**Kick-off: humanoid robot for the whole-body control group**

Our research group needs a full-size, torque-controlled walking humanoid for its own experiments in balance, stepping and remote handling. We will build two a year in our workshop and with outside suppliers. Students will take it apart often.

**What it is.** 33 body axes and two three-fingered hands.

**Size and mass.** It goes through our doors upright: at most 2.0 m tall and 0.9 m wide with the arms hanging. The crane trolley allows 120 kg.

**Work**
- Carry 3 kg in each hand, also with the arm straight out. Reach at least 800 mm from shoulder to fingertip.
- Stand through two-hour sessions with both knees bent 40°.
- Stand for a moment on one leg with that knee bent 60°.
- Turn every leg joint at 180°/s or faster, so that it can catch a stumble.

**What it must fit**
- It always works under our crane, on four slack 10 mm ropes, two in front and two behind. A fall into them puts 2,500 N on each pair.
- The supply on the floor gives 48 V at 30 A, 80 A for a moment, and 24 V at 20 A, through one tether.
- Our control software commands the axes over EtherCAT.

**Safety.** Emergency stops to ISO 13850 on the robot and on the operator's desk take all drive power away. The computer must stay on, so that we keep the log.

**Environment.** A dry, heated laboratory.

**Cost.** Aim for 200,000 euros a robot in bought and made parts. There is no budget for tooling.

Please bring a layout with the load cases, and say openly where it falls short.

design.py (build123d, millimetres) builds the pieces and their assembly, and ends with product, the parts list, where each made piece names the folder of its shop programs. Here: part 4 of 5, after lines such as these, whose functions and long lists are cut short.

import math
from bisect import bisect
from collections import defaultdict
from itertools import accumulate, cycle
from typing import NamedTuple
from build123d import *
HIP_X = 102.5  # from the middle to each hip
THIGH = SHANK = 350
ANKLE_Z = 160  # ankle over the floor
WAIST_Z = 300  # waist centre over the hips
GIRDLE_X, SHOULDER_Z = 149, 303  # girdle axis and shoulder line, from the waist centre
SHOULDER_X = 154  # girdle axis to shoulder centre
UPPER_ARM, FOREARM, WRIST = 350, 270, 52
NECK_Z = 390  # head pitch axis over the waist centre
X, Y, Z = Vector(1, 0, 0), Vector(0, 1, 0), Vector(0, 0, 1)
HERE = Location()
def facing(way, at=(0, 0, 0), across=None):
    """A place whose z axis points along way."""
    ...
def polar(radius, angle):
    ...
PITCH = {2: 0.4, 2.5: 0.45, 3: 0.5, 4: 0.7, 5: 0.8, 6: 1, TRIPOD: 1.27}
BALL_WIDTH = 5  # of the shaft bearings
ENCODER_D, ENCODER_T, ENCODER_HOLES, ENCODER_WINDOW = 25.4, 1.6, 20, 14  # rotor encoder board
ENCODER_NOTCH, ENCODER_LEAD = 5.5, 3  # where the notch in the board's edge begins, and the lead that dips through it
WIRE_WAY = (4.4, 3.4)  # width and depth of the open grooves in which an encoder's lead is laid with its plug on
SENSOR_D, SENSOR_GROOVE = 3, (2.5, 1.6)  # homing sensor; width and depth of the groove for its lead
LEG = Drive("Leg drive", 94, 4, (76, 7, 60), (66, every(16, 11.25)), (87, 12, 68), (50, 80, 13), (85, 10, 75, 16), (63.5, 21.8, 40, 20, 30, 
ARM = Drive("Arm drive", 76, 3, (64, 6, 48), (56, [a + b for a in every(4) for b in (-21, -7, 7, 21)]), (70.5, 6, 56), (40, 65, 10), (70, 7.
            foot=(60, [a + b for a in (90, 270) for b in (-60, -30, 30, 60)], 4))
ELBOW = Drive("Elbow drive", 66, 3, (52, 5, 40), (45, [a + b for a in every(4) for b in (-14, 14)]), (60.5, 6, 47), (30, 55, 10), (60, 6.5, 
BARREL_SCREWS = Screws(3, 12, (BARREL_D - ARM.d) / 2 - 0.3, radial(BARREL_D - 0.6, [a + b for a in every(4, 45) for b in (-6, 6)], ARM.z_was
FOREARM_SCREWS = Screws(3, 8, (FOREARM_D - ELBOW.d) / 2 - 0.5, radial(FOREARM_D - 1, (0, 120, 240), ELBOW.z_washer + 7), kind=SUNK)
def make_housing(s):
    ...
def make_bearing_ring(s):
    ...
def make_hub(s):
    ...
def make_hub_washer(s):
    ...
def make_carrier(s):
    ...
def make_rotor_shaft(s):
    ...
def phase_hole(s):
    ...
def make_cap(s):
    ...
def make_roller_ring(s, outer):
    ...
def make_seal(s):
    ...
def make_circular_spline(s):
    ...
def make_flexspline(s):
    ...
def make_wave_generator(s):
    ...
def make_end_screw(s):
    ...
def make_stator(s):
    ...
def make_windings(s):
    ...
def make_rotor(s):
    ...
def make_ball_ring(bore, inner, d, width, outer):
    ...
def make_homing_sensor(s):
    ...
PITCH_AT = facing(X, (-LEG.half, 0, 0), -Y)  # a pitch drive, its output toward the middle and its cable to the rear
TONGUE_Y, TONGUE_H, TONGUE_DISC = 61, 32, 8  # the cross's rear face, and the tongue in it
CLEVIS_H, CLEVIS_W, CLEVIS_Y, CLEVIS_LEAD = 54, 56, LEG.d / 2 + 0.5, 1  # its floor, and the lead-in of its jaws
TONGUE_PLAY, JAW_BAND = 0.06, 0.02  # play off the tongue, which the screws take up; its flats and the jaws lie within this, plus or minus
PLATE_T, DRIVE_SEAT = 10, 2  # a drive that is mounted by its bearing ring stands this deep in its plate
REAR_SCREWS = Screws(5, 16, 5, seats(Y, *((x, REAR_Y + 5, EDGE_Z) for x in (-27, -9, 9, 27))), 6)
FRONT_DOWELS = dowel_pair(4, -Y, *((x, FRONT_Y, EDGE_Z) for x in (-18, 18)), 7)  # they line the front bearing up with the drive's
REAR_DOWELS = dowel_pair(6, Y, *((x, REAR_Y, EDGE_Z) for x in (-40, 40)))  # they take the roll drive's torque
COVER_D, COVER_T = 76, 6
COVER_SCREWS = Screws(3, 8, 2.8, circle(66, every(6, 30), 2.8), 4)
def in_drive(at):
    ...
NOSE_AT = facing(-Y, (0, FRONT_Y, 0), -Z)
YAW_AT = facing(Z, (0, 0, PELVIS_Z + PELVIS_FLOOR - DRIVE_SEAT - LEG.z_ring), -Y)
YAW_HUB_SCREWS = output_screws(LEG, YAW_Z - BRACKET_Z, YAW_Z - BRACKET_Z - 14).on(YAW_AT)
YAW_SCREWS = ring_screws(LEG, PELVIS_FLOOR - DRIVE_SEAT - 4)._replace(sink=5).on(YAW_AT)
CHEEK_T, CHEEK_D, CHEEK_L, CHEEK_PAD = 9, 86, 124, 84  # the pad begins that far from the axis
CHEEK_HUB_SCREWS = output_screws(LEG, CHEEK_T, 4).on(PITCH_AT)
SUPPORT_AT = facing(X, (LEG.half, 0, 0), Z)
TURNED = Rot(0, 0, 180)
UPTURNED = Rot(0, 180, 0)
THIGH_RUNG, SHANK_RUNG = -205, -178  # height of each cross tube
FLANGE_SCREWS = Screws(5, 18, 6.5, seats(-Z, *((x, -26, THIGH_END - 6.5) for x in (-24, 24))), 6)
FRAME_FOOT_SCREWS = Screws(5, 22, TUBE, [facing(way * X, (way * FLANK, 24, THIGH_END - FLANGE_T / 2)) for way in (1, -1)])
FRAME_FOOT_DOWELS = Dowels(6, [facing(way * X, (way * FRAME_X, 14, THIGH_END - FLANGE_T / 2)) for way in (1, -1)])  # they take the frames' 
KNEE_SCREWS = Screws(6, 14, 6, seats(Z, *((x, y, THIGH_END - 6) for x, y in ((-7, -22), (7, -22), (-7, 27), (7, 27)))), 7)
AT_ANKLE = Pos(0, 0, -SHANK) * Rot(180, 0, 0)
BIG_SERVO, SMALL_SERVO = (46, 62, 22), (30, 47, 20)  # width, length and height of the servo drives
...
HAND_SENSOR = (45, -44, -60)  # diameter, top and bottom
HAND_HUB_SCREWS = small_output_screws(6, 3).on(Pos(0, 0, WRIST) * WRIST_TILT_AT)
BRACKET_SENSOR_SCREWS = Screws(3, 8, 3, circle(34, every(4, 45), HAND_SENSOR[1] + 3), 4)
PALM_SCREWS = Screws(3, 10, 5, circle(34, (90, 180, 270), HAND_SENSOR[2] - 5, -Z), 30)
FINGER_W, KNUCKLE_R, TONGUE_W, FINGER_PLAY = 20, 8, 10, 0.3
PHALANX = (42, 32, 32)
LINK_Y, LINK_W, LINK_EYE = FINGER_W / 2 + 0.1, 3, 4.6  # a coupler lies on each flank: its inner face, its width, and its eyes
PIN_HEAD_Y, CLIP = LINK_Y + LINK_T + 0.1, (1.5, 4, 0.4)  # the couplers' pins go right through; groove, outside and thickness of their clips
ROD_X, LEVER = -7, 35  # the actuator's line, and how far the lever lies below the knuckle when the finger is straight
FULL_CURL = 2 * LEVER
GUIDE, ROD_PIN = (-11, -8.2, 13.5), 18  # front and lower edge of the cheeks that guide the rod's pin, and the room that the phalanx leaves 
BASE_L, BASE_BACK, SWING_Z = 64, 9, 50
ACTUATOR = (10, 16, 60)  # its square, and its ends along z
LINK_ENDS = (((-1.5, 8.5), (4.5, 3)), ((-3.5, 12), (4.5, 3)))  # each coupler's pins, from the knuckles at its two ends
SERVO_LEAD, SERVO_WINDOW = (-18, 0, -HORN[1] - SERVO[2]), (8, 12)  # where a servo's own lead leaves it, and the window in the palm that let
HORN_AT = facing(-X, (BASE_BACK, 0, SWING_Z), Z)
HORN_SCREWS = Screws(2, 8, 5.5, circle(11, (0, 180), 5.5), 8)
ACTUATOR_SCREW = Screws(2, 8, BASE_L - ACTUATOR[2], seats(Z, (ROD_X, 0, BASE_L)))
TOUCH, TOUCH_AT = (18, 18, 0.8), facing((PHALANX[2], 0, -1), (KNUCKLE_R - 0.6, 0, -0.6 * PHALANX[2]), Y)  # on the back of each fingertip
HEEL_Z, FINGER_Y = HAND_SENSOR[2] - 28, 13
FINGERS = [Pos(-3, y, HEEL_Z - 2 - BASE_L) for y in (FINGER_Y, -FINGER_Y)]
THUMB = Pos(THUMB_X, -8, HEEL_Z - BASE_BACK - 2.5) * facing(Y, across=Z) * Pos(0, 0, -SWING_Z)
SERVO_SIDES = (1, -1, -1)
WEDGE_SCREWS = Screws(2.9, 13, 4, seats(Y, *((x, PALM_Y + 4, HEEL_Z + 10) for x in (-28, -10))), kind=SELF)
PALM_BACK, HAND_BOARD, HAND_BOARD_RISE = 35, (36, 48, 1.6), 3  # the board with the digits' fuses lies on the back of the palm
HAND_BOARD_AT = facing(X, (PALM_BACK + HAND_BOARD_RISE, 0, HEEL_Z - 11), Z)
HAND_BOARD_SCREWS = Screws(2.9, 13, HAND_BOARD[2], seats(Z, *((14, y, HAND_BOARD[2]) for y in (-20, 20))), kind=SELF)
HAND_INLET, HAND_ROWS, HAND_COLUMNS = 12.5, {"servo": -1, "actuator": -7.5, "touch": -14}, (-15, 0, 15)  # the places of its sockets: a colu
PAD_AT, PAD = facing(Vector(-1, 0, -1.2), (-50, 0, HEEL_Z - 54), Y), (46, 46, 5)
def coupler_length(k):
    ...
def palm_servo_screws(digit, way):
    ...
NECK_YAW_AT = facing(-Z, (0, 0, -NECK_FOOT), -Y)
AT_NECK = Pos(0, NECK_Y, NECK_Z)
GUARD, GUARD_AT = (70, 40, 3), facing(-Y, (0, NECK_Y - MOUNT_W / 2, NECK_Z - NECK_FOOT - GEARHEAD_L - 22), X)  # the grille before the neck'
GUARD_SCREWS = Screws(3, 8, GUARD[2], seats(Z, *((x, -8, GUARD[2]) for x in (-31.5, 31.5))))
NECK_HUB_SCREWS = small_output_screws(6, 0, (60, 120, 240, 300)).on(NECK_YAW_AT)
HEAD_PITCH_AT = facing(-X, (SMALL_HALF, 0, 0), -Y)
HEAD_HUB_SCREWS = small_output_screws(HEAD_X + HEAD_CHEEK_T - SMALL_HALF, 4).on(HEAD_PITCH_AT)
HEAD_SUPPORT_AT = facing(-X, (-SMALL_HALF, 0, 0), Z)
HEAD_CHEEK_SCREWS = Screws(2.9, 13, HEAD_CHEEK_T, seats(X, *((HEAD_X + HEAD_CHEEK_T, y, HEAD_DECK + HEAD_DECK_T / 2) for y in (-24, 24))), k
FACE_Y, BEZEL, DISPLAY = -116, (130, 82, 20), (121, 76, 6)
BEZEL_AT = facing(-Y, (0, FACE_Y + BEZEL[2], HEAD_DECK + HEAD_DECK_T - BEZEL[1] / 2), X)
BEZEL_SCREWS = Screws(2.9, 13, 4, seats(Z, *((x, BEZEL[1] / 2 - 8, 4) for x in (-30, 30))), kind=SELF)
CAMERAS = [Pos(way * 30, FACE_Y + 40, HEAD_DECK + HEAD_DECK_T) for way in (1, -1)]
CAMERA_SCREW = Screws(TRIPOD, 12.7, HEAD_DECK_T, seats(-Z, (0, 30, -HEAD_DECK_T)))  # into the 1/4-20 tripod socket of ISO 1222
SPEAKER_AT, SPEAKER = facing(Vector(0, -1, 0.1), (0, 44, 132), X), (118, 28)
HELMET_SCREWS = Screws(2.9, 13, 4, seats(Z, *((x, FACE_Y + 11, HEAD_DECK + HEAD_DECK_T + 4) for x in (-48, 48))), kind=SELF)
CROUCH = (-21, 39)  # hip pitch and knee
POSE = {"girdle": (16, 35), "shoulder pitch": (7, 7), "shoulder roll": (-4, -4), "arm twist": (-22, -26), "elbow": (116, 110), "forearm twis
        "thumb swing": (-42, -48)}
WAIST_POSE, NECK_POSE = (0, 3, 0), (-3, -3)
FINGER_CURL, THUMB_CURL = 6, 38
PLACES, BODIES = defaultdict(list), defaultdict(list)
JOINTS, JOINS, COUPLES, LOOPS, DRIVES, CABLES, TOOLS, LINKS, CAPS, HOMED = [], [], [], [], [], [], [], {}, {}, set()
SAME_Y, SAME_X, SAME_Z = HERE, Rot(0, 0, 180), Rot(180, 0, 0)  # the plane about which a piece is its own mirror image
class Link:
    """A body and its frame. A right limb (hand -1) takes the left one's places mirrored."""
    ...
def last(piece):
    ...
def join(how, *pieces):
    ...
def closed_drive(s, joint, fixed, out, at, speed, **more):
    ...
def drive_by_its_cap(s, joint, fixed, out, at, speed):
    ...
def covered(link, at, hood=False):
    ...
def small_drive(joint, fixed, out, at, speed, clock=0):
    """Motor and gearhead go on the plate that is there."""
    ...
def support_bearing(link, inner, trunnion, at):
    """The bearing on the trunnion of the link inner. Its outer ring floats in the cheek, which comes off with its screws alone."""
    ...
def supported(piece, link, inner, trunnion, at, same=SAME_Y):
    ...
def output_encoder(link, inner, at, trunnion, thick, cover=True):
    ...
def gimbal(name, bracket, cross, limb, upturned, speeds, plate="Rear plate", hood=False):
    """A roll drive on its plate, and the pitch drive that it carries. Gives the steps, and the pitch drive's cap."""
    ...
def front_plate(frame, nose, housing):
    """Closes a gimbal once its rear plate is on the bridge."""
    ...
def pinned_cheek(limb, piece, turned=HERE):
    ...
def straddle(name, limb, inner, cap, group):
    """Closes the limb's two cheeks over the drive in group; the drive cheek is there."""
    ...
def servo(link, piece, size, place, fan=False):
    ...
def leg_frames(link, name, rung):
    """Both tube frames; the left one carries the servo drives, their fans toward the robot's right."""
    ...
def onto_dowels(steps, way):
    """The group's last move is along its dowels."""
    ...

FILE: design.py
def leg(pelvis, n):
    hip, knee = CROUCH
    bracket = pelvis.hinge(f"{n} hip yaw", (HIP_X, 0, 0), Z, (-40, 40))
    cross = bracket.hinge(f"{n} hip roll", (0, 0, 0), Y, (-30, 30))
    thigh = cross.hinge(f"{n} hip pitch", (0, 0, 0), X, (-100, 30), hip)
    shank = thigh.hinge(f"{n} knee", (0, 0, -THIGH), X, (0, 130), knee)
    ankle = shank.hinge(f"{n} ankle pitch", (0, 0, -SHANK), X, (-60, 40), -hip - knee)
    foot = ankle.hinge(f"{n} ankle roll", (0, 0, 0), Y, (-30, 30))
    seat, kneecap, shin, sole, stirrup = pelvis.moved(Pos(HIP_X, 0, 0)), thigh.moved(Pos(0, 0, -THIGH)), shank.moved(Pos(0, 0, -SHANK)), foot.moved(Pos(0, 0, -ANKLE_Z)), foot.moved(UPTURNED)

    yaw = [*closed_drive(LEG, f"{n} hip yaw", seat, bracket, YAW_AT, 200, mounted=True), *covered(seat, YAW_AT)]
    on_pelvis = [*seat.fit(f"{n} hip yaw drive", yaw), *seat.screw(YAW_SCREWS), bracket.put("Hip bridge", way=-Z, same=SAME_X), *bracket.screw(YAW_HUB_SCREWS),
                 *bracket.dowel("Hip bridge", FRONT_DOWELS, REAR_DOWELS)]

    hip_steps, hip_cap = gimbal(f"{n} hip", bracket, cross, thigh, HERE, (200, 250))
    hip_front = front_plate(bracket, cross, last("Cross housing"))
    knee_steps = closed_drive(LEG, f"{n} knee", kneecap, shank, PITCH_AT, 250, housing=thigh.side("knee housing"), homing=False)
    knee_cap = last("Leg drive cap")
    upper = [thigh.put("Thigh shell", same=SAME_X), thigh.put("Thigh flange", way=-Z, same=SAME_X), *thigh.screw(FLANGE_SCREWS), *thigh.dowel("Thigh flange", FRAME_FOOT_DOWELS), *thigh.fit(f"{n} knee drive", knee_steps, -Z), *thigh.screw(KNEE_SCREWS),
             *leg_frames(thigh, "Thigh", THIGH_RUNG), *thigh.screw(FRAME_FOOT_SCREWS), *pinned_cheek(thigh, "Drive cheek", TURNED), *straddle(f"{n} hip gimbal", thigh, cross, hip_cap, hip_steps)]
    ankle_steps, ankle_cap = gimbal(f"{n} ankle", foot, ankle, shin, UPTURNED, (250, 250), hood=True)
    lower = [shank.put("Shank shell", same=SAME_X), *leg_frames(shank, "Shank", SHANK_RUNG), *pinned_cheek(shank, "Drive cheek", TURNED), *pinned_cheek(shank.moved(AT_ANKLE), "Drive cheek", TURNED),
             *straddle(f"{n} thigh", shank, kneecap, knee_cap, upper), *straddle(f"{n} ankle gimbal", shank.moved(AT_ANKLE), ankle, ankle_cap, ankle_steps)]
    toes = [sole.put("Foot", same=SAME_X), sole.put("Foot force sensor", same=SAME_X), *sole.screw(SENSOR_FOOT_SCREWS), stirrup.put("Ankle bridge", way=-Z, same=SAME_X), *stirrup.screw(SENSOR_TOP_SCREWS),
            *stirrup.dowel("Ankle bridge", FRONT_DOWELS, REAR_DOWELS), sole.put("Sole", way=-Z, same=SAME_X)]
    join("glue", "Sole", "Foot")
    lower += [*onto_dowels(foot.fit(f"{n} foot", toes, -Z), foot.way(-Y)), *stirrup.screw(REAR_SCREWS), *front_plate(stirrup, ankle.moved(UPTURNED), last("Cross housing"))]
    return on_pelvis, [*onto_dowels(bracket.fit(f"{n} leg", lower, -Z, 200), bracket.way(Y)), *bracket.screw(REAR_SCREWS), *hip_front]


def swung(point, angle):
    at = (Rot(0, angle, 0) * Pos(point[0], 0, point[1])).position
    return Vector(at.X, at.Z)


def next_curl(k, curl):
    """How far coupler k bends the next knuckle."""
    near, far = LINK_ENDS[k]
    gap = lambda bend: (swung(far, bend) - Vector(0, PHALANX[k]) - swung(near, -curl)).length - coupler_length(k)
    return min((tenth / 10 for tenth in range(900)), key=lambda bend: abs(gap(bend)))


def finger(hand, name, place, way, swing, span, curl):
    mount = hand.moved(place)
    base = mount.hinge(f"{name} swing", (0, 0, SWING_Z), X, span, swing).moved(Pos(0, 0, -SWING_Z))
    stroke = lambda angle: ROD_X * math.tan(math.radians(LEVER - angle))
    JOINTS.append({"name": f"{name} rod", "type": "slide", "on": base.name, "moves": f"{name} rod", "at": base.point(ROD_X, 0, 0), "axis": base.way(Z), "range": [stroke(a) - stroke(curl) for a in (0, FULL_CURL - 4)]})
    rod = Link(f"{name} rod", base.moved(Pos(0, 0, stroke(curl))).frame, hand.hand)
    bones, bends = [base], [curl]
    for k, bone in enumerate(("proximal", "middle", "distal")):
        bones.append(bones[-1].hinge(f"{name} {bone}", (0, 0, -PHALANX[k - 1] if k else 0), Y, None, bends[k]))
        bends.append(next_curl(k, bends[k]) if k < 2 else 0)
    LOOPS.append({"between": [bones[1].name, rod.name], "type": "slot", "at": rod.point(ROD_X, 0, 0), "axis": base.way(Y), "along": bones[1].way((Rot(0, -LEVER, 0) * Pos(1, 0, 0)).position)})
    steps = [mount.step([mount.add("Finger servo case", HORN_AT), base.add("Finger servo horn", HORN_AT)])]
    DRIVES.append({"joint": base.name, "by": [last("Finger servo case"), last("Finger servo horn")], "rated": 0.3, "peak": 0.9, "speed": 300})
    steps += [base.put("Finger base", way=-X, travel=30), *base.screw(HORN_SCREWS.on(HORN_AT)), base.step([base.add("Finger actuator case"), rod.add("Finger actuator rod")], -Z, 75), *base.screw(ACTUATOR_SCREW)]
    DRIVES.append({"joint": rod.name, "by": [last("Finger actuator case"), last("Finger actuator rod")], "rated": 105, "peak": 150, "speed": 8})
    holders = [last("Finger base")]
    for k, piece in enumerate(("Proximal phalanx", "Middle phalanx", "Distal phalanx")):
        holders.append(bones[k + 1].add(piece))
        cheeks = k + 1 if k else 0
        steps += [bones[k + 1 if k else 0].step(holders[-1], -Z, 30), bones[cheeks].put("Knuckle pin", facing(Y, (0, -FINGER_W / 2, 0)), Y, 22)]
        join("glue", "Knuckle pin", holders[cheeks])
    steps += [rod.put("Rod pin", facing(Y, (ROD_X, -ROD_PIN / 2, 0)), Y, 22), bones[3].put("Finger pad", way=-Z, travel=30), bones[3].put("Touch sensor", TOUCH_AT, X, 5)]
    join("glue", "Touch sensor", "Distal phalanx")
    join("glue", "Rod pin", "Finger actuator rod")
    join("glue", "Finger pad", "Distal phalanx")
    for k, piece in enumerate(("Long coupler", "Short coupler")):
        near, far = LINK_ENDS[k]
        start, end = Vector(near[0], 0, near[1] - (PHALANX[0] if k else 0)), Vector(far[0], 0, far[1])
        run = swung(far, bends[k] + bends[k + 1]) + swung((0, -PHALANX[k]), bends[k]) - Vector(*near)
        for flank, letter in ((Y, "a"), (-Y, "b")):
            link = bones[k].hinge(f"{name} coupler {k + 1}{letter}", start + flank * LINK_Y, Y)
            steps.append(link.put(piece, facing(flank, across=Vector(run.X, 0, run.Y)), flank, 3))
            LOOPS.append({"between": [link.name, bones[k + 2].name], "at": bones[k + 2].point(end + flank * LINK_Y), "axis": base.way(Y)})
        for bone, at in ((bones[k], start), (bones[k + 2], end)):
            steps += [bone.put("Headed pin", facing(Y, at + Y * PIN_HEAD_Y), Y, 25), bone.put("Pin clip", facing(-Y, at - Y * PIN_HEAD_Y, -X), X, 4)]
    return [*mount.fit(name, steps, -X, 28), *hand.screw(palm_servo_screws(place, way))]


def hand(wrist, n):
    link = LINKS[f"{n} hand"] = wrist.moved(Rot(0, 0, 90))
    digits = [finger(link, f"{n} {name}", place, way, swing, span, curl) for name, place, way, swing, span, curl in
              zip(("outer finger", "inner finger", "thumb"), (*FINGERS, THUMB), SERVO_SIDES, (0, 0, POSE["thumb swing"][link.hand > 0]), ((-4, 10), (-10, 4), (-48, 10)), (FINGER_CURL, FINGER_CURL, THUMB_CURL))]
    steps = [wrist.put("Hand bracket", same=SAME_X), link.put("Wrist force sensor", way=-Z), *link.screw(BRACKET_SENSOR_SCREWS), link.put(link.side("palm"), way=-Z), *link.screw(PALM_SCREWS)]
    steps += [step for digit in digits for step in digit]
    steps += [link.put(link.side("palm wedge"), way=Y), *link.screw(WEDGE_SCREWS), link.moved(PAD_AT).put("Palm pad", travel=10)]
    steps += [link.moved(HAND_BOARD_AT).put("Hand board", travel=20), *link.screw(HAND_BOARD_SCREWS.on(HAND_BOARD_AT))]
    join("glue", "Palm pad", link.side("palm wedge"))
    TOOLS.append({"on": last(link.side("palm")), "at": link.point(-40, 0, HEEL_Z - 80), "payload_kg": 3})
    return steps


def arm(chest, n):
    pose = {name: pair[chest.hand > 0] for name, pair in POSE.items()}
    girdle = chest.hinge(f"{n} girdle", (GIRDLE_X, 0, SHOULDER_Z), Z, (-30, 40), pose["girdle"])
    fork = girdle.hinge(f"{n} shoulder pitch", (SHOULDER_X, 0, 0), X, (-150, 50), pose["shoulder pitch"])
    shoulder = fork.hinge(f"{n} shoulder roll", (0, 0, 0), -Y, (-6, 130), pose["shoulder roll"])
    upper = shoulder.hinge(f"{n} arm twist", (0, 0, 0), Z, (-90, 90), pose["arm twist"])
    elbow = upper.hinge(f"{n} elbow", (0, 0, -UPPER_ARM), -X, (0, 135), pose["elbow"])
    fore = elbow.hinge(f"{n} forearm twist", (0, 0, 0), Z, (-90, 90), pose["forearm twist"])
    wrist = fore.hinge(f"{n} wrist bend", (0, 0, -FOREARM), -X, (-70, 70), pose["wrist bend"])
    palm = wrist.hinge(f"{n} wrist tilt", (0, 0, -WRIST), Y, (-45, 45), pose["wrist tilt"])

    upright = closed_drive(ARM, f"{n} girdle", chest, girdle.moved(Pos(-GIRDLE_X, 0, -SHOULDER_Z)), GIRDLE_AT, 200)
    on_deck, spigot = [*chest.fit(f"{n} girdle drive", upright), *chest.screw(GIRDLE_SCREWS), chest.put("Girdle drum", DRUMS[0], same=SAME_X)], girdle.moved(SPIGOT_AT)

    block = [wrist.put("Wrist block" if chest.hand > 0 else "Right wrist block"), *small_drive(f"{n} wrist bend", wrist, fore.moved(AT_WRIST), WRIST_BEND_AT, 250), *small_drive(f"{n} wrist tilt", wrist, palm.moved(Pos(0, 0, WRIST)), WRIST_TILT_AT, 250)]
    cap, body = drive_by_its_cap(ELBOW, f"{n} forearm twist", elbow, fore, FOREARM_TWIST_AT, 250)
    forearm = [*closed_drive(ELBOW, f"{n} elbow", elbow, upper.moved(AT_ELBOW), ELBOW_AT, 200, housing="Elbow housing", hub={"piece": "Flanged elbow hub", "same": Rot(0, 0, -2 * ELBOW_CLOCK)}), *cap, *body, elbow.moved(FOREARM_TWIST_AT).put("Forearm shell", way=-Z),
               *elbow.screw(FOREARM_SCREWS.on(FOREARM_TWIST_AT)), fore.put("Wrist cup", way=-Z), *fore.screw(WRIST_HUB_SCREWS), fore.put("Wrist prong", way=X), *fore.screw(PRONG_SCREWS),
               *fore.fit(f"{n} wrist", block, -X), *fore.screw(PRONG_HUB_SCREWS), *supported("Wrist dome", fore, wrist.moved(Pos(0, 0, FOREARM)), CAPS[f"{n} wrist bend"], DOME_AT), *fore.screw(DOME_SCREWS),
               *palm.fit(f"{n} hand", hand(palm, n), -Y), *palm.screw(HAND_HUB_SCREWS)]

    cap, body = drive_by_its_cap(ARM, f"{n} arm twist", shoulder, upper, ARM_TWIST_AT, 200)
    limb = [*closed_drive(ARM, f"{n} shoulder roll", shoulder, fork, SHOULDER_ROLL_AT, 200, housing="Shoulder housing"), *cap, *body, upper.put("Arm sleeve", way=-Z),
            upper.put("Inner strut", way=-Z), *upper.screw(BEAM_SCREWS), *upper.fit(f"{n} forearm", forearm, X), *upper.screw(ELBOW_FLANGE_SCREWS.on(AT_ELBOW * ELBOW_AT)),
            *supported("Outer strut", upper, elbow.moved(Pos(0, 0, UPPER_ARM)), CAPS[f"{n} elbow"], ELBOW_SUPPORT_AT), *upper.screw(STRUT_SCREWS),
            upper.moved(ELBOW_COVER_AT).put("Elbow cover", travel=20), *upper.screw(ELBOW_COVER_SCREWS.on(ELBOW_COVER_AT))]

    pitch = closed_drive(ARM, f"{n} shoulder pitch", girdle, fork.moved(Pos(-SHOULDER_X, 0, 0)), SHOULDER_PITCH_AT, 200, grommet=False)
    rear, root = fork.moved(SHOULDER_SUPPORT_AT * Pos(0, 0, CHEEK_T)), fork.moved(FORK_HUB_AT)
    whole = [girdle.put(girdle.side("shoulder barrel")), *girdle.fit(f"{n} shoulder pitch drive", pitch, X), *girdle.screw(BARREL_SCREWS.on(SHOULDER_PITCH_AT)), girdle.moved(BARREL_COVER_AT).put("Barrel cover"),
             *girdle.screw(BARREL_COVER_SCREWS.on(BARREL_COVER_AT)), root.put("Fork spigot", way=-Z), *root.screw(SPIGOT_HUB_SCREWS), fork.put("Shoulder fork", way=X, same=SAME_Z), *root.screw(FORK_SCREWS), *fork.fit(f"{n} limb", limb, Y),
             fork.moved(SHOULDER_ROLL_AT).put("Shoulder cap", way=-Z), *fork.screw(SHOULDER_CAP_SCREWS), *fork.dowel("Shoulder fork", REAR_CHEEK_DOWELS),
             *supported("Shoulder cheek", fork, shoulder, CAPS[f"{n} shoulder roll"], SHOULDER_SUPPORT_AT, SAME_Z),
             *fork.screw(REAR_CHEEK_SCREWS), rear.put("Bearing cover"), *rear.screw(COVER_SCREWS)]
    inward, outward = (SPIGOT_SCREWS._replace(seats=[seat for seat in SPIGOT_SCREWS.seats if (seat.position.X < -20) == under]) for under in (True, False))  # two lie under the barrel's end
    return on_deck, [spigot.put("Girdle spigot", way=-Z), *spigot.screw(SPIGOT_HUB_SCREWS), *girdle.fit(f"{n} arm", whole, Z, 50), *(step for screws, far in ((outward, 22), (inward, 36)) for step in girdle.screw(screws, travel=far))]


def head(chest):
    neck = chest.hinge("neck yaw", (0, NECK_Y, NECK_Z), Z, (-70, 70), NECK_POSE[0])
    skull = neck.hinge("head pitch", (0, 0, 0), X, (-30, 30), NECK_POSE[1])
    tower = [chest.put("Neck tower"), *small_drive("neck yaw", chest.moved(AT_NECK), neck, NECK_YAW_AT, 200, 30), neck.put("Neck block"), *neck.screw(NECK_HUB_SCREWS), *small_drive("head pitch", neck, skull, HEAD_PITCH_AT, 200),
             chest.put("Neck guard", GUARD_AT, -Y, 20), *chest.screw(GUARD_SCREWS.on(GUARD_AT))]
    face = skull.moved(BEZEL_AT)
    steps = [skull.put("Head frame"), skull.moved(SPEAKER_AT).put("Speaker")]
    for at in CAMERAS:
        steps += [skull.step([skull.add("Camera", at), skull.add("Camera lens", at)]), skull.put("Camera screw", at * CAMERA_SCREW.seats[0], -Z, 15)]
    steps += [face.put("Display bezel"), *face.screw(BEZEL_SCREWS), face.put("Display"), skull.put("Helmet", travel=220), *skull.screw(HELMET_SCREWS, travel=150)]
    join("glue", "Display", "Display bezel")
    join("glue", "Speaker", "Head frame")
    return tower, [skull.put("Head drive cheek", way=X, travel=30), *skull.screw(HEAD_HUB_SCREWS), *supported("Head bearing cheek", skull, neck, CAPS["head pitch"], HEAD_SUPPORT_AT), *skull.fit("head", steps),
                   *skull.screw(HEAD_CHEEK_SCREWS.on(HERE, TURNED))]

def robot():
    """Sets every copy, joint and drive, and gives the order of assembly."""
    hip, knee = (math.radians(a) for a in CROUCH)
    home = Pos(0, -THIGH * math.sin(hip) - SHANK * math.sin(hip + knee), ANKLE_Z + THIGH * math.cos(hip) + SHANK * math.cos(hip + knee))
    pelvis = LINKS["pelvis"] = Link("pelvis", home)
    order = [pelvis.put("Pelvis"), pelvis.put("Inertial unit", IMU_AT, -Z), *pelvis.screw(IMU_SCREWS.on(IMU_AT)), *(step for at in HIP_SERVOS for step in servo(pelvis, "Leg servo drive", BIG_SERVO, at))]
    waist = pelvis.hinge("waist yaw", (0, 0, WAIST_Z), Z, (-60, 60), WAIST_POSE[0])
    cross = waist.hinge("waist pitch", (0, 0, 0), X, (-15, 35), WAIST_POSE[1])
    chest = cross.hinge("waist roll", (0, 0, 0), Y, (-20, 20), WAIST_POSE[2])
    column = closed_drive(LEG, "waist yaw", pelvis, waist.moved(Pos(0, 0, -WAIST_Z)), WAIST_YAW_AT, 150, housing="Waist drive housing")
    order += [*pelvis.dowel("Pelvis", WAIST_FOOT_DOWELS.on(WAIST_YAW_AT)), *pelvis.fit("waist yaw drive", column), *pelvis.screw(WAIST_FOOT_SCREWS.on(WAIST_YAW_AT))]
    legs = [leg(Link("pelvis", home, way), n) for way, n in ((1, "left"), (-1, "right"))]
    order += [*legs[0][0], *legs[1][0], waist.put("Waist base"), *waist.screw(WAIST_HUB_SCREWS), *waist.dowel("Waist base", WAIST_DOWELS.on(HERE, TURNED)),
              waist.put("Waist drive cheek", TURNED, -X, 30), *waist.screw(WAIST_SIDE_SCREWS.on(TURNED))]

    core, cap = gimbal("waist", chest, cross, waist, HERE, (150, 150), plate="Back plate")
    nose = chest.moved(NOSE_AT)
    core += [support_bearing(chest, cross, "Cross housing", NOSE_AT), output_encoder(chest, cross, NOSE_AT, "Cross housing", PLATE_T, cover=False)]
    nose_steps = nose.fit("waist nose", [nose.put("Waist nose"), nose.put("Output encoder reader", Pos(0, 0, PLATE_T), -Z)])
    join("glue", "Output encoder reader", "Waist nose")
    core += [chest.put("Panel grommet", STOP_FOOT, Y, 15), chest.put("Tether socket", SOCKET_AT, Y), chest.put("Tether socket nut", SOCKET_AT, -Y, 30)]
    join("snap", "Panel grommet", "Back plate")
    for piece, at, screws in (("Contactor", CONTACTOR_AT, CONTACTOR_SCREWS), ("Shunt regulator", SHUNT_AT, UNIT_SCREWS)):
        core += [chest.moved(at).put(piece), *chest.screw(screws.on(at))]
    stop = [chest.put("Stop housing", STOP_FOOT), chest.put("Stop button", STOP_AT, Y, 40), chest.put("Stop button nut", STOP_AT, -Y, 70)]
    core += [*chest.fit("stop", stop, Y), *chest.screw(STOP_SCREWS.on(STOP_FOOT))]
    order += [*waist.fit("waist", core, X, 150), *waist.screw(CHEEK_HUB_SCREWS), *supported("Waist bearing cheek", waist, cross, cap, SUPPORT_AT), *waist.screw(WAIST_SIDE_SCREWS), *output_encoder(waist, cross, WAIST_READER_AT, cap, CHEEK_T)]
    for piece, turned in (("Sensor interface", HERE), ("Converter", TURNED)):
        order += [waist.moved(turned).put(piece, way=X), *waist.screw(SIDE_BOX_SCREWS.on(turned))]
    order += [waist.put("Fuse block", TURNED * FUSE_AT, travel=30), *waist.screw(FUSE_SCREWS.on(TURNED * FUSE_AT))]
    shelf = [chest.put("Chest shelf"), *(step for at in WAIST_SERVOS for step in servo(chest, "Leg servo drive", BIG_SERVO, at))]

    arms = [arm(Link(chest.name, chest.frame, way), n) for way, n in ((1, "left"), (-1, "right"))]
    deck = [chest.put("Chest deck")]
    for piece, at, screws in (("Power board", BOARD_AT, BOARD_SCREWS), ("Logic board", LOGIC_AT, LOGIC_SCREWS)):
        board = chest.moved(at)
        deck += [board.step([board.add("Board spacer", seat * Pos(0, 0, -screws.grip)) for seat in screws.seats]), board.put(piece), *board.screw(screws)]
    deck += [chest.moved(JUNCTION_AT).put("EtherCAT junction"), *chest.screw(UNIT_SCREWS.on(JUNCTION_AT))]
    deck += [*arms[0][0], *arms[1][0], chest.step([chest.add("Post", Pos(*at)) for at in POSTS]), *chest.screw(POST_SCREWS), *(step for at in ARM_SERVOS for step in servo(chest, "Arm servo drive", SMALL_SERVO, at))]
    tower, skull = head(chest)
    rack = [chest.put("Neck rack"), *(step for at in RACK_SERVOS for step in servo(chest, "Arm servo drive", SMALL_SERVO, at)), *chest.fit("neck", tower), *chest.screw(TOWER_SCREWS)]
    for at in FANS:
        rack += [chest.moved(at).put("Fan"), *chest.screw(FAN_SCREWS.on(at))]
    order += [*chest.fit("shelf", shelf, -Y, 170), *chest.fit("deck", [*deck, *chest.fit("rack", rack), *chest.screw(RACK_SCREWS)], -Y, 200), *chest.screw(BACK_SCREWS), chest.put("Computer", way=Y), *chest.screw(COMPUTER_SCREWS),
              *nose_steps, chest.put("Belly plate", way=-Y), *chest.screw(SHELF_FRONT_SCREWS, BELLY_SCREWS), chest.moved(WAIST_COVER_AT).put("Waist cover"), *chest.screw(WAIST_COVER_SCREWS),
              chest.put("Breastplate"), *chest.screw(DRUM_SCREWS.on(*DRUMS)), *arms[0][1], *arms[1][1], *skull, *legs[0][1], *legs[1][1]]
    harness()
    return order


# ---------------------------------------------------------------- cables. Each is given by its ends and by points on the links between; across a joint it hangs free in a bow
LIVE = "#b03024 rubber"
HAND_PAIRS = "#5aa878 rubber", "#d8dcd4 rubber"  # two twisted pairs go to each finger actuator and touch sensor: 12 V, and the bus
CHAIN = 5  # supply and bus from one small servo drive to the next


def port(link, at, way):
    """The end of a cable, and the way that it leaves there."""
    return link.name, link.point(at), link.way(Vector(way))


def ties(link, *points):
    return [(link.name, link.point(at), None) for at in points]


def against(stop):
    return *stop[:2], -stop[2]


def reverse(run):
    return [against(stop) for stop in run[::-1]]


def cable(d, *parts, finish="black rubber"):
    """Lays a cable from port to port, and gives its points: another that shares its sleeve takes a run of them."""
    stops = [stop for k, part in enumerate(parts) for stop in (part if isinstance(part, list) else [against(part) if k else part])]
    for k, (body, at, way) in enumerate(stops):
        if way is None:
            stops[k] = (body, at, ((at - stops[k - 1][1]).normalized() + (stops[k + 1][1] - at).normalized()).normalized())
    CABLES.append({"d": d, "finish": finish, "through": stops})
    return stops


def lead(joint, s=None, axial=False):
    """Lays the wires inside a drive, and gives the port where they leave it as one lead; s is None for a gearhead."""
    link, board = LINKS[f"{joint} drive"], s.length if s else CUP_END
    plug = port(link, (1 - ENCODER_NOTCH, 0, board + ENCODER_T + ENCODER_LEAD / 2), -X)
    groove = lambda radius: [port(link, (-radius, 0, board - WIRE_WAY[1] / 2), -X)]
    if not s:
        out = port(link, (-MOUNT_W / 2, 0, MOTOR_Z + 2.7), -X)
        cable(ENCODER_LEAD, plug, groove(18), groove(MOUNT_W / 2), [port(link, (-MOUNT_W / 2 - 11, 0, board - 13), -Z)], out)
        cable(1.4, port(link, (-HOME_R, 0, HOME_GAP + 12), Z), ties(link, (-26, 0, 23), (-31, 0, 35)), out)
        return out
    r, phases = s.d / 2, phase_hole(s)
    out = port(link, (3 - phases, 0, board + 14), Z) if axial else port(link, (-r, 0, s.z_lead), -X)
    cable(ENCODER_LEAD, plug, [port(link, (-16, 0, board + 3), -X)] if axial else groove(18) + groove(r - 12), [out])
    cable(s.lead - 2, port(link, (2 - phases, 0, s.z_cap - 1), Z if axial else Z - 1.5 * X), [out], finish=LIVE)  # the phases: three PTFE wires of 1.5 mm2 in the leg's drive, of 0.75 mm2 in the others
    if joint in HOMED:
        x = SENSOR_GROOVE[1] / 2 - r
        outside = [port(link, (x, 0, z), Z) for z in (s.z_sensor + 4, s.z_lead - 8)]
        cable(1.4, port(link, (SENSOR_GROOVE[1] - r, 0, s.z_sensor), 2 * Z - X), outside, [*ties(link, (1 - phases, 0, board)), out] if axial else [port(link, (-r - 1, 0, s.z_lead), Z)])
    return out


def reader(link, at, thick):
    return port(link.moved(at), (-COVER_D / 2, 0, thick + WIRE_WAY[1] / 2), -X)


def sockets(link, size, places):
    """For each servo drive, the ports of its sockets by name. A bought drive is not mirrored."""
    return [{name: port(link.unmirrored().moved(at * servo_socket(size, name)), (0, 0, -1.5), Z) for name in (*SERVO_SOCKETS, "fan")} for at in places]


def own_side(link, places):
    """Those of the places that lie on the limb's side."""
    return [at for at in places if at.position.X * link.hand > 0]


def sided(link, left, right):
    """Ties that differ between the left limb and the right."""
    return ties(link, *(left if link.hand > 0 else right))


def junction_socket(chest, k):
    return port(chest.unmirrored().moved(JUNCTION_AT), (*JUNCTION_SOCKETS[k], JUNCTION[2] - 4), Z)


def branch(chest, limb):
    """The start of a limb's cable. 48 V comes from the power board; 24 V with safe torque off, and EtherCAT, join it at the mouth of its sleeve."""
    k, chest = list(BRANCHES).index(limb), chest.unmirrored()
    board, x = chest.moved(BOARD_AT), BRANCH_PITCH * (k - (len(BRANCHES) - 1) / 2)
    plug, mouth = (port(board, (x, BRANCH_Y, BOARD[2] + down), Z) for down in (0, 26))
    over = [port(board, (x, BRANCH_Y + 13, BOARD[2] + 13), -Y), mouth]
    u, v = LOGIC_SOCKETS[k]
    dip = lambda start: ties(board, ((start + x) / 2, 20, 28))  # under the board's capacitor
    cable(3, port(chest.moved(LOGIC_AT), (u, v, LOGIC_BOARD[2]), Z), [port(chest.moved(LOGIC_AT), (u, v - 16, 22), Z - 2 * Y)], dip(u - LOGIC_AT.position.X), over)
    line = junction_socket(chest, 8 - k)
    start = -JUNCTION_AT.position.X - JUNCTION_SOCKETS[8 - k][0]
    cable(4, line, [port(board, (start, 78, 44), -Y)], dip(start), over)
    return [plug, mouth]


def box_end(waist, way, end):
    x, wide, long, low, high = SIDE_BOX
    return port(waist, (way * (x + wide / 2), end * long / 2, (low + high) / 2), end * Y)


def leg_cables(pelvis, chest, n):
    bracket, cross, thigh, shank, ankle, foot = (LINKS[f"{n} {axis}"] for axis in ("hip yaw", "hip roll", "hip pitch", "knee", "ankle pitch", "ankle roll"))
    waist = Link("waist yaw", LINKS["waist yaw"].frame, pelvis.hand)
    plain_thigh, plain_shank = thigh.unmirrored(), shank.unmirrored()
    trays = [link.moved(Pos(0, 0, rung)) for link, rung in ((plain_thigh, THIGH_RUNG), (plain_shank, SHANK_RUNG))]
    second, first = sockets(pelvis, BIG_SERVO, own_side(pelvis, HIP_SERVOS))
    yaw, sway = (first, second)[:: pelvis.hand]  # the outer drive turns the hip, and the inner one rolls it
    hip, knee, roll, pitch = (drive for tray in trays for drive in sockets(tray, BIG_SERVO, TRAY_SERVOS))

    cable(9, branch(chest, f"{n} hip"), ties(chest, (31, -58, 114), (90, -23, 96), (108, 50, 21)), sided(pelvis, [(91, 148, 234), (68, 159, 160)], [(91, 148, 234), (44, 159, 160)]), first["in"])
    cable(8, first["out"], sided(pelvis, [(89, 151, 113), (55, 171, 107), (19, 150, 114)], [(18, 151, 114), (54, 171, 108), (89, 150, 114)]), second["in"])
    supply = cable(10, branch(chest, f"{n} leg"), ties(chest, (43, -62, 116), (95, -47, 84), (126, 39, 10)), ties(pelvis, (115, 169, 221), (37, 198, 111)), ties(bracket, (-71, 117, 21), (-51, 82, -75)),
                   ties(plain_thigh, (3, 41, -85)), hip["in"])
    for upper, lower, tray in ((hip, knee, trays[0]), (roll, pitch, trays[1])):
        cable(8, upper["out"], ties(tray, (-9, 26, 115), (-20, 65, 86), (-7, 44, 28)), lower["in"])
    across = cable(8, knee["out"], ties(plain_thigh, (-9, 25, -184), (-20, 71, -216), (-21, 82, -262), (-13, 125, -310)), ties(plain_shank, (2, 104, -67), (10, 43, -70)), roll["in"])

    d = LEG.lead
    cable(d, lead(f"{n} hip yaw", LEG), ties(pelvis, (99, 105, 198), (86, 144, 160)), yaw["motor"])
    hip_roll = cable(d, lead(f"{n} hip roll", LEG), ties(bracket, (4, 176, 80)), ties(pelvis, (83, 205, 138), (37, 160, 135)), sway["motor"])
    hip_pitch = cable(d, lead(f"{n} hip pitch", LEG), ties(cross, (81, 85, -44)), ties(thigh, (32, 65, -77)), ties(plain_thigh, (5, 22, -92)), hip["motor"])
    knee_lead = cable(d, lead(f"{n} knee", LEG), ties(thigh, (23, 85, -330)), ties(plain_thigh, (7, 64, -272), (9, 65, -203), (7, 31, -192)), knee["motor"])
    ankle_pitch = cable(d, lead(f"{n} ankle pitch", LEG), ties(ankle, (74, 82, 39)), ties(shank, (38, 57, -274)), ties(plain_shank, (12, 56, -245), (15, 69, -180), (9, 33, -164)), pitch["motor"])
    ankle_roll = cable(d, lead(f"{n} ankle roll", LEG), ties(foot, (-24, 151, -80), (-54, 116, -59), (-76, 122, 54)), ties(plain_shank, (-9, 62, -260), (-13, 81, -112), (-3, 46, -66)), roll["motor"])

    cable(2.6, reader(bracket, NOSE_AT, PLATE_T), ties(bracket, (-16, -67, 54), (-41, -60, 62), (-52, 20, 68), (-52, 80, 62), (-22, 150, 64)), hip_roll[1:])
    cable(2.6, reader(thigh, SUPPORT_AT, CHEEK_T), ties(thigh, (64, 14, -54), (59, 42, -54)), hip_pitch[2:])
    cable(2.6, reader(shank, SUPPORT_AT, CHEEK_T), ties(shank, (63, 14, -51), (66, 47, -46)), ties(thigh, (44, 83, -355)), knee_lead[1:])
    cable(2.6, reader(shank.moved(AT_ANKLE), SUPPORT_AT, CHEEK_T), ties(shank, (63, 14, -298), (59, 43, -298)), ankle_pitch[2:])
    cable(2.6, reader(foot.moved(UPTURNED), NOSE_AT, PLATE_T), ties(foot, (-16, -67, -54), (-41, -61, -62), (-52, 20, -68), (-63, 100, -52), (-69, 158, -56)), ankle_roll[2:])
    for tray in trays:
        for at, drive in zip(TRAY_SERVOS, sockets(tray, BIG_SERVO, TRAY_SERVOS)):
            cable(2.4, port(tray.moved(at * ON_SINK), (-FAN / 2, -8, FAN_T / 2), -X), ties(tray.moved(at), (-27, -8, 27), (-34, -8, 19)), drive["fan"])

    # The foot sensor's lead runs in one length to its amplifier, tied to the other cables across each joint
    cable(4, port(foot, (0, FOOT_SENSOR[0] / 2, FOOT_TOP + 14 - ANKLE_Z), Y), ties(foot, (1, 100, -99), (5, 150, -82)), ankle_roll[1:5], ties(plain_shank, (-13, 68, -139)), reverse(across[3:6]),
          ties(plain_thigh, (-3, 63, -189), (-11, 68, -121)), reverse(supply[6:9]), ties(pelvis, (49, 175, 199)), sided(waist, [(83, 109, -58)], [(-63, 106, -57)]), box_end(waist.unmirrored(), 1, 1))


def hand_cables(n, sleeves, interface, fuse, serial):
    """The hand bus has four cores of 0.75 mm2: 12 V from the hand's fuse, and an RS-485 pair from the computer. It ends on the hand's board, and so does every wire of the hand."""
    link, tilt = LINKS[f"{n} hand"], LINKS[f"{n} wrist bend"]
    board = link.moved(HAND_BOARD_AT)
    plug = lambda row, y: port(board, (HAND_ROWS[row], y, HAND_BOARD[2] + 7), Z)
    bus = cable(5, *fuse, sleeves, ties(tilt, (-29, 49, -8)), ties(link, (40, 12, -19), (74, 1, -64)), port(board, (HAND_INLET, 0, HAND_BOARD[2] + 10), Z))
    cable(3, *serial, sleeves, bus[-4:])
    cable(3, *interface, sleeves, bus[-4:-3], ties(link, (40, 10, -34)), port(link, (HAND_SENSOR[0] / 2, 0, HAND_SENSOR[1] - 6), X))
    ways = (ties(link, (60, 21, -127), (66, 19, -108)), ties(link, (61, -12, -123), (65, -5, -106)), ties(link, (-23, -31, -50), (24, -33, -53), (62, -20, -84)))
    for k, (name, place, column) in enumerate(zip(("outer finger", "inner finger", "thumb"), (*FINGERS, THUMB), HAND_COLUMNS)):
        mount, base, bones = link.moved(place), LINKS[f"{n} {name} swing"].moved(Pos(0, 0, -SWING_Z)), [LINKS[f"{n} {name} {bone}"] for bone in ("proximal", "middle", "distal")]
        cable(3, port(mount.moved(HORN_AT), SERVO_LEAD, -Z), ways[k], plug("servo", column))
        for pair, colour in enumerate(HAND_PAIRS):
            up, y = 2 * pair - 4 * k, 3 * pair - 1.5
            under, z, is_thumb = ROD_X - ACTUATOR[0] / 2, 36 + 3 * pair, name == "thumb"
            start = port(base, (under, 0, z), (2 * Y if is_thumb else -2 * Y) - X), ties(base, (under - 2, 16, z)) if is_thumb else ties(link, (-19, -26, -117 + up))
            loop = ties(link, (-10, -44 - 4 * k, -112 + up), (36, -46 - 3 * k, -104 + up), (62 - 3 * k, -column - 12, -109 + pair))
            cable(1.5, *start, loop, plug("actuator", column + y), finish=colour)
            back = [tie for bone, long in zip(bones[1::-1], PHALANX[1::-1]) for tie in ties(bone, (KNUCKLE_R + 6, y, -long), (KNUCKLE_R + 1.2, y, -long / 2))]  # a bow over each knuckle
            home = [*ties(mount, (20, y, -4), (44, y, 40)), *ties(link, (-14, -48, -62 - y), (40, -42, -84 - y), (56, -26, -113 - y))] if is_thumb else ties(mount, (20, y, -4), (42, y, 8), (56, y - column - place.position.Y, 30))
            cable(1.5, port(bones[2].moved(TOUCH_AT), (y, 0, TOUCH[2] + 1), Z + 3 * Y), back, home, plug("touch", column - y), finish=colour)


def computer_socket(chest, k):
    return port(chest.unmirrored().moved(COMPUTER_SOCKETS[k]), (0, 0, -4), Z)


def arm_cables(chest, n):
    girdle, shoulder, upper, elbow, fore, wrist, waist = (LINKS[axis] for axis in (*(f"{n} {axis}" for axis in ("girdle", "shoulder roll", "arm twist", "elbow", "forearm twist", "wrist bend")), "waist yaw"))
    deck, rack = (sockets(chest, SMALL_SERVO, own_side(chest, places)) for places in (ARM_SERVOS, RACK_SERVOS[:4]))
    ahead, behind, (inner, outer) = (row[:: chest.hand] for row in (deck[::2], deck[1::2], rack))  # from the middle outward
    cable(7, branch(chest, f"{n} arm"), sided(chest, [(44, -47, 113), (35, -14, 119), (19, -2, 176)], [(52, -46, 113), (58, -13, 123), (65, -3, 179)]), deck[0]["in"])
    past_post = sided(chest, [(89, -3, 194)], [(68, -4, 199)])
    for k, (one, other) in enumerate(zip(deck, deck[1:])):  # to and fro across the aisle
        over = [(chest.name, (one["out"][1] + other["in"][1]) / 2 + chest.way(Z) * (CHAIN + 1) * (k % 2), None)]  # a slanting link passes over the straight one
        cable(CHAIN, one["out"], past_post if k == (4 if chest.hand > 0 else 1) else over, other["in"])
    cable(CHAIN, deck[-1]["out"], sided(chest, [(64, 2, 217)], [(46, -2, 212), (64, -1, 234)]), rack[0]["in"])
    cable(CHAIN, rack[0]["out"], sided(chest, [(67, 1, 248)], [(67, 1, 248)]), rack[1]["in"])
    cable(ARM.lead, lead(f"{n} girdle", ARM), ties(chest, (138, 58, 173), (106, 59, 206), (100, 55, 259), (80, -3, 297), (79, -22, 253)), outer["motor"])
    cable(ARM.lead, lead(f"{n} shoulder pitch", ARM, axial=True), ties(girdle, (-65, -5, -5), (-87, -6, -23)), ties(chest, (55, -26, 254), (52, 1, 239)), inner["motor"])
    (neck,) = sockets(chest, SMALL_SERVO, own_side(chest, RACK_SERVOS[4:]))
    cable(2.4, port(chest.moved(FANS[0]), (0, 18, 0), -Z), ties(chest, (52, -38, 260), (25, -35, 259)), neck["fan"])

    # Tied only at the deck and between the struts, the sleeve hangs in an S that pays out as the arm rises. Its points are given on the nearest links
    sleeve = cable(22, port(chest, (*DECK_HOLES[0], BRIDGE_Z - 3 * DECK_T), -Z), ties(chest, (65, 2, 99), (131, 45, 82)),
                   ties(girdle, (74, 82, -149), (81, 66, -82), (69, 16, -54), (60, -38, -75), (71, -61, -127), (99, -43, -177)), ties(upper, (-1, -6, -229)), port(upper, (0, 6, -268), Z))
    loop = cable(12, sleeve[-1:], ties(upper, (2, 39, -337), (3, 34, -372)), ties(elbow, (0, 85, -2), (5, 103, -114)), ties(fore, (4, 65, -171)), port(fore, (4, 28, -214), (0.2, 1, 1)))
    sleeves = sleeve + loop[1:]
    cable(ARM.lead, lead(f"{n} shoulder roll", ARM), ties(shoulder, (-21, 51, 67)), ties(girdle, (75, 61, 44), (78, 72, -24)), reverse(sleeve[:5]), ties(chest, (67, -3, 188)), behind[2]["motor"])
    cable(ARM.lead, lead(f"{n} arm twist", ARM), ties(shoulder, (-36, 100, -26)), ties(girdle, (67, 69, -35)), reverse(sleeve[:5]), ties(chest, (40, 0, 183)), behind[1]["motor"])
    cable(ELBOW.lead, lead(f"{n} elbow", ELBOW), ties(elbow, (30, -24, 60)), ties(upper, (24, 51, -308)), reverse(sleeve), ties(chest, (24, -2, 181)), behind[0]["motor"])
    cable(ELBOW.lead, lead(f"{n} forearm twist", ELBOW), ties(elbow, (10, 72, -52), (10, 87, -33)), reverse(sleeves[:-3]), ties(chest, (57, -4, 184)), ahead[2]["motor"])
    cable(5, lead(f"{n} wrist bend"), ties(wrist, (-6, -4, 38)), ties(fore, (13, -12, -198), (18, -1, -181)), reverse(sleeves[:-1]), ties(chest, (46, -19, 188)), ahead[1]["motor"])  # its bow lies between the fork's prongs
    cable(5, lead(f"{n} wrist tilt"), ties(wrist, (-61, 35, -34), (7, 33, 3)), reverse(sleeves), ties(chest, (30, -4, 182)), ahead[0]["motor"])
    outlet = port(waist.moved(TURNED * FUSE_AT), (0, FUSE_WAYS[chest.hand > 0], FUSE_BLOCK[2] - 3), Z)
    if chest.hand > 0:
        interface = box_end(waist, 1, -1), ties(waist, (94, -80, -15)), ties(chest, (76, -52, 57), (92, -6, 90))
        fuse = outlet, ties(chest, (-62, -40, 53), (0, -40, 64), (68, -26, 70), (96, 0, 90))
        serial = computer_socket(chest, 2), ties(chest, (60, 98, 92), (84, 60, 84), (108, 24, 88))
    else:
        interface = box_end(waist, 1, -1), ties(waist, (82, -72, -20)), ties(chest, (-62, -50, 56), (9, -47, 72), (80, -25, 68), (109, -4, 78))
        fuse = outlet, ties(chest, (81, -15, 55), (93, -3, 85))
        serial = computer_socket(chest, 2), ties(chest, (-36, 98, 84), (40, 90, 68), (84, 56, 74), (108, 24, 86))
    hand_cables(n, sleeves[2:], interface, fuse, serial)


def head_cables(chest):
    neck, skull = LINKS["neck yaw"], LINKS["head pitch"]
    right, left = sockets(chest, SMALL_SERVO, RACK_SERVOS[4:])
    cable(6, branch(chest, "neck"), ties(chest, (5, -49, 113), (25, -15, 127), (30, -11, 179), (64, -6, 211), (62, -16, 232)), left["in"])
    cable(CHAIN, left["out"], ties(chest, (70, -38, 276), (1, -39, 293), (-66, -38, 277)), right["in"])
    cable(5, lead("neck yaw"), ties(chest, (-18, 55, 304), (-50, 27, 282), (-67, -24, 254)), right["motor"])
    cable(5, lead("head pitch"), ties(neck, (13, 51, -19)), ties(chest, (46, 49, 322), (62, -4, 282), (65, -32, 252)), left["motor"])
    bundle = cable(8, port(chest, (-24, BACK_Y + 20, COMPUTER[3]), Z), ties(chest, (-36, 147, 340), (-47, 134, 370)), ties(skull, (-37, 58, 1)), port(skull, (-28, 46, 30), -Z))  # its bow stands behind the head
    right_eye, left_eye = (port(skull.moved(at), (0, 78, 24), Y) for at in CAMERAS[::-1])
    cable(4, bundle, ties(skull, (-32, 36, 62)), right_eye)
    cable(4, bundle, ties(skull, (-12, 59, 53), (30, 47, 67)), left_eye)
    cable(4, bundle, ties(skull, (-32, 52, 70), (-34, 59, 104)), port(skull.moved(SPEAKER_AT), (-34, -10, 0), -Z))
    cable(4, bundle[:-1], ties(skull, (-15, 22, 22), (-6, -24, 28), (0, -66, 4)), port(skull.moved(BEZEL_AT), (0, -8, BEZEL[2] - DISPLAY[2] - 1), -Z))


def trunk_cables(pelvis, chest):
    waist, cross = LINKS["waist yaw"], LINKS["waist pitch"]
    first, second, third = sockets(chest, BIG_SERVO, WAIST_SERVOS)
    inlet, relay, board, logic = (chest.moved(at) for at in (SOCKET_AT, CONTACTOR_AT, BOARD_AT, LOGIC_AT))
    pin = lambda angle: port(inlet, (*polar(9, angle), -PLATE_T - 6), -Z)
    plus, minus = (port(board, (way * 5.5, INLET_Y + INLET_L, BOARD[2] + 5), Y) for way in (1, -1))
    floor = 12 - pelvis.frame.position.Z
    cable(24, port(inlet, (0, 0, 18), Z), ties(chest, (-60, 162, 84), (-122, 204, -30)), ties(pelvis, (-160, 216, 90), (-70, 232, -200), (-84, 227, -540), (-155, 201, -711), (-226, 236, floor + 4)),
          port(pelvis, (-250, 400, floor), -Y), finish="#26262a plastic")
    cable(7, pin(300), ties(chest, (-22, 28, 117)), port(relay, (-15, 0, TERMINAL_Z), -X), finish=LIVE)  # 10 mm2
    cable(7, port(relay, (15, 0, TERMINAL_Z), X), ties(chest, (79, 24, 142), (64, 40, 163), (16, 30, 159)), plus, finish=LIVE)
    cable(7, pin(240), ties(chest, (-31, 37, 119), (-1, 21, 148)), minus)
    cable(6, port(board, (*SHUNT_PLUG, BOARD[2]), Z), ties(chest, (66, -18, 138), (102, 26, 132), (126, 72, 130)), port(chest.moved(SHUNT_AT), (7.5 - SHUNT[0] / 2, 0, 12), -X))
    cable(4, port(chest.moved(STOP_AT), (0, 0, -STOP_BODY), -Z), ties(chest, (-130, 67, 197), (-129, 55, 182), (-132, 60, 156), (-110, 52, 124), (-66, 36, 104)), pin(180))
    cable(4, pin(330), ties(chest, (-16, 44, 113)), port(relay, (-19, 0, 26), -X))  # coil and auxiliary contact
    cable(6, pin(270), ties(chest, (-30, 28, 124)), port(logic, (LOGIC_INLET, 0, LOGIC_BOARD[2]), Z))
    cable(3, port(logic, (LOGIC_OUTLET, 0, LOGIC_BOARD[2]), Z), ties(chest, (-85, 25, 138), (-77, 40, 136)), junction_socket(chest, 0))
    cable(5, pin(330), ties(chest, (-11, 41, 111), (22, 42, 110), (44, 46, 98), (74, 58, 90), (70, 88, 88), (26, 100, 100)), computer_socket(chest, 0))
    cable(4, computer_socket(chest, 1), ties(chest, (50, 98, 102), (78, 74, 98), (70, 30, 102), (30, 4, 114), (-8, 34, 124)), junction_socket(chest, 9))
    cable(4, computer_socket(chest, 3), ties(chest, (89, 125, 60), (100, 156, -17)), ties(waist, (88, 105, -41)), box_end(waist, 1, 1))
    cable(6, pin(150), ties(chest, (-60, 34, 89), (-80, 44, 59), (-90, 109, 4)), ties(waist, (-86, 97, -37)), box_end(waist, -1, 1))
    cable(6, box_end(waist, -1, -1), ties(waist, (-83, -136, -11)), port(waist.moved(TURNED * FUSE_AT), (0, FUSE_BLOCK[1] / 2 - 9, FUSE_BLOCK[2] - 9), Y))  # 2.5 mm2
    cable(3, port(pelvis.moved(IMU_AT), (0, IMU[1] / 2, 7), Y), ties(pelvis, (2, 60, 95), (1, 136, 97), (1, 203, 201)), ties(chest, (-69, 154, 11), (-77, 104, 82)), port(chest, (-80, BACK_Y + 36, COMPUTER[2]), -Z))

    cable(8, branch(chest, "waist"), ties(chest, (21, -66, 115), (101, -75, 120), (104, -36, 94)), first["in"])
    cable(8, first["out"], ties(chest, (69, -65, 84), (80, -34, 83), (55, -1, 94)), second["in"])
    cable(8, second["out"], ties(chest, (65, -18, 83), (83, 15, 72), (66, 49, 84)), third["in"])
    cable(LEG.lead, lead("waist yaw", LEG), ties(pelvis, (1, 75, 142), (22, 93, 223)), ties(waist, (72, 97, -31)), ties(chest, (73, 42, 56), (56, 37, 91)), third["motor"])
    pitch = cable(LEG.lead, lead("waist pitch", LEG), ties(cross, (69, 77, 26)), ties(chest, (64, 43, 69), (51, -4, 89)), second["motor"])
    roll = cable(LEG.lead, lead("waist roll", LEG), ties(chest, (16, 151, 76), (67, 90, 55), (84, 20, 58), (60, -54, 85)), first["motor"])
    cable(2.6, reader(waist, WAIST_READER_AT, CHEEK_T), ties(waist, (60, 54, 32)), pitch[2:])
    cable(2.6, reader(chest, NOSE_AT, PLATE_T), ties(chest, (16, -64, 58), (61, -45, 65)), roll[4:])


def harness():
    pelvis, chest = LINKS["pelvis"], LINKS["waist roll"]
    for way, n in ((1, "left"), (-1, "right")):
        trunk = Link(chest.name, chest.frame, way)
        leg_cables(Link(pelvis.name, pelvis.frame, way), trunk, n)
        arm_cables(trunk, n)
    head_cables(chest)
    trunk_cables(pelvis, chest)


def limb(n, axes, *angles):
    return {f"{n} {axis}": angle for axis, angle in zip(axes, angles)}


def show():
    arm_axes = ("girdle", "shoulder pitch", "shoulder roll", "arm twist", "elbow", "forearm twist", "wrist bend", "wrist tilt")
    leg_axes = ("hip yaw", "hip roll", "hip pitch", "knee", "ankle pitch", "ankle roll")
    trunk = lambda *angles: dict(zip(("waist yaw", "waist pitch", "waist roll", "neck yaw", "head pitch"), angles))
    grip = lambda n, stroke, swing: limb(n, ("outer finger rod", "inner finger rod", "thumb rod", "thumb swing", "outer finger swing", "inner finger swing"), stroke, stroke, stroke / 8, swing, stroke / 2, -stroke / 2)
    step = lambda n, up: limb(n, leg_axes, *(up * angle for angle in (12, -8, -36, 62, -26, 8)))
    rest = lambda n: {**limb(n, arm_axes, *[0] * 8), **grip(n, 0, 0)}
    moves = ((1.3, {**trunk(18, 12, 0, -24, 16), **limb("right", arm_axes, -30, -58, 20, 14, -70, 40, -24, -16)}),
             (0.6, grip("right", 4.5, 6)),
             (1.3, {**trunk(-12, 0, -6, 30, -6), **limb("right", arm_axes, -16, -40, 26, 24, -10, 46, -10, -26), **limb("left", arm_axes, -30, -70, 44, 50, -24, -30, -30, -36), **grip("left", 3, 6)}),
             (0.9, {**step("left", 1), **trunk(0, 2, 5, 0, 0)}),
             (0.9, {**step("left", 0), **step("right", 1), **trunk(0, 2, -5, 0, 0), **rest("left")}),
             (1.0, {**step("right", 0), **trunk(0, 0, 0, 0, 0), **rest("right")}))
    poses = accumulate((move for _, move in moves), lambda pose, move: pose | move, initial={axis: 0 for _, move in moves for axis in move})
    return [{"move": pose, "seconds": seconds} for (seconds, _), pose in zip(moves, list(poses)[1:])]


def copies(piece, shape):
    return [place * shape for place in PLACES[piece]]

RED, BLACK, BRIGHT = "#a8222b anodised aluminium", "#1b1c20 anodised aluminium", "aluminium"
STEEL, PAINTED, DYED, PALE = "steel", "#a8222b paint", "#1b1c20 plastic", "#d9cdb4 rubber"
HARD, SOFT, SHAFT, NYLON = "aluminium 7075-T6", "aluminium 6061-T6", "alloy steel 42CrMo4", "PA12"
GENERAL = "ISO 2768-mK"


def made(folder, material, finish):
    return {"folder": folder, "material": material, "finish": finish}

def bought(name, material, finish, grams, threads=()):
    return {"bought": name, "material": material, "finish": finish, "grams": grams, **({"threads": threads} if threads else {})}


def male(d, length, pitch=None):
    return [{"male": True, "d": d, "pitch": pitch or PITCH[d], "from": (0, 0, 0), "to": (0, 0, -length)}]


def panel_thread(d, panel):
    return [{"male": False, "d": d, "pitch": 1.5, "from": (0, 0, -panel), "to": (0, 0, -panel - 4)}]


def clevis_faces(at, apart):
    return {"general": GENERAL, "features": [{"at": (in_drive(at) * Pos(0, (CLEVIS_Y + TONGUE_Y) / 2, way * apart / 2)).position, "place": JAW_BAND} for way in (1, -1)]}


if __name__ == "__main__":
    order = robot()
    assembly = Compound(children=[
        *copies("Leg drive housing", make_housing(LEG)),  # Leg drive housing
        *copies("Leg drive bearing ring", make_bearing_ring(LEG)),  # Leg drive bearing ring
        *copies("Leg drive hub", make_hub(LEG)),  # Leg drive hub
        *copies("Leg drive hub washer", make_hub_washer(LEG)),  # Leg drive hub washer
        *copies("Leg drive carrier", make_carrier(LEG)),  # Leg drive carrier
        *copies("Leg drive shaft", make_rotor_shaft(LEG)),  # Leg drive shaft
        *copies("Leg drive cap", make_cap(LEG)),  # Leg drive cap
        *copies("Leg drive output bearing outer ring", make_roller_ring(LEG, True)),  # Leg drive output bearing outer ring
        *copies("Leg drive output bearing inner ring", make_roller_ring(LEG, False)),  # Leg drive output bearing inner ring
        *copies("Leg drive circular spline", make_circular_spline(LEG)),  # Leg drive circular spline
        *copies("Leg drive flexspline", make_flexspline(LEG)),  # Leg drive flexspline
        *copies("Leg drive wave generator", make_wave_generator(LEG)),  # Leg drive wave generator
        *copies("Leg drive stator", make_stator(LEG)),  # Leg drive stator
        *copies("Leg drive windings", make_windings(LEG)),  # Leg drive windings
        *copies("Leg drive rotor", make_rotor(LEG)),  # Leg drive rotor
        *copies("Leg drive seal", make_seal(LEG)),  # Leg drive seal
        *copies("Leg drive end screw", make_end_screw(LEG)),  # Leg drive end screw
        *copies("Leg drive homing sensor", make_homing_sensor(LEG)),  # Leg drive homing sensor
        *copies("Bearing 6802 outer ring", make_ball_ring(*LEG.ball[1:], BALL_WIDTH, True)),  # Bearing 6802 outer ring
        *copies("Bearing 6802 inner ring", make_ball_ring(*LEG.ball[1:], BALL_WIDTH, False)),  # Bearing 6802 inner ring
        *copies("Arm drive housing", make_housing(ARM)),  # Arm drive housing
        *copies("Arm drive bearing ring", make_bearing_ring(ARM)),  # Arm drive bearing ring
        *copies("Arm drive hub", make_hub(ARM)),  # Arm drive hub
        *copies("Arm drive hub washer", make_hub_washer(ARM)),  # Arm drive hub washer
        *copies("Arm drive carrier", make_carrier(ARM)),  # Arm drive carrier
        *copies("Arm drive shaft", make_rotor_shaft(ARM)),  # Arm drive shaft
        *copies("Arm drive cap", make_cap(ARM)),  # Arm drive cap
        *copies("Arm drive output bearing outer ring", make_roller_ring(ARM, True)),  # Arm drive output bearing outer ring
        *copies("Arm drive output bearing inner ring", make_roller_ring(ARM, False)),  # Arm drive output bearing inner ring
        *copies("Arm drive circular spline", make_circular_spline(ARM)),  # Arm drive circular spline
        *copies("Arm drive flexspline", make_flexspline(ARM)),  # Arm drive flexspline
        *copies("Arm drive wave generator", make_wave_generator(ARM)),  # Arm drive wave generator
        *copies("Arm drive stator", make_stator(ARM)),  # Arm drive stator
        *copies("Arm drive windings", make_windings(ARM)),  # Arm drive windings
        *copies("Arm drive rotor", make_rotor(ARM)),  # Arm drive rotor
        *copies("Arm drive seal", make_seal(ARM)),  # Arm drive seal
        *copies("Arm drive end screw", make_end_screw(ARM)),  # Arm drive end screw
        *copies("Arm drive homing sensor", make_homing_sensor(ARM)),  # Arm drive homing sensor
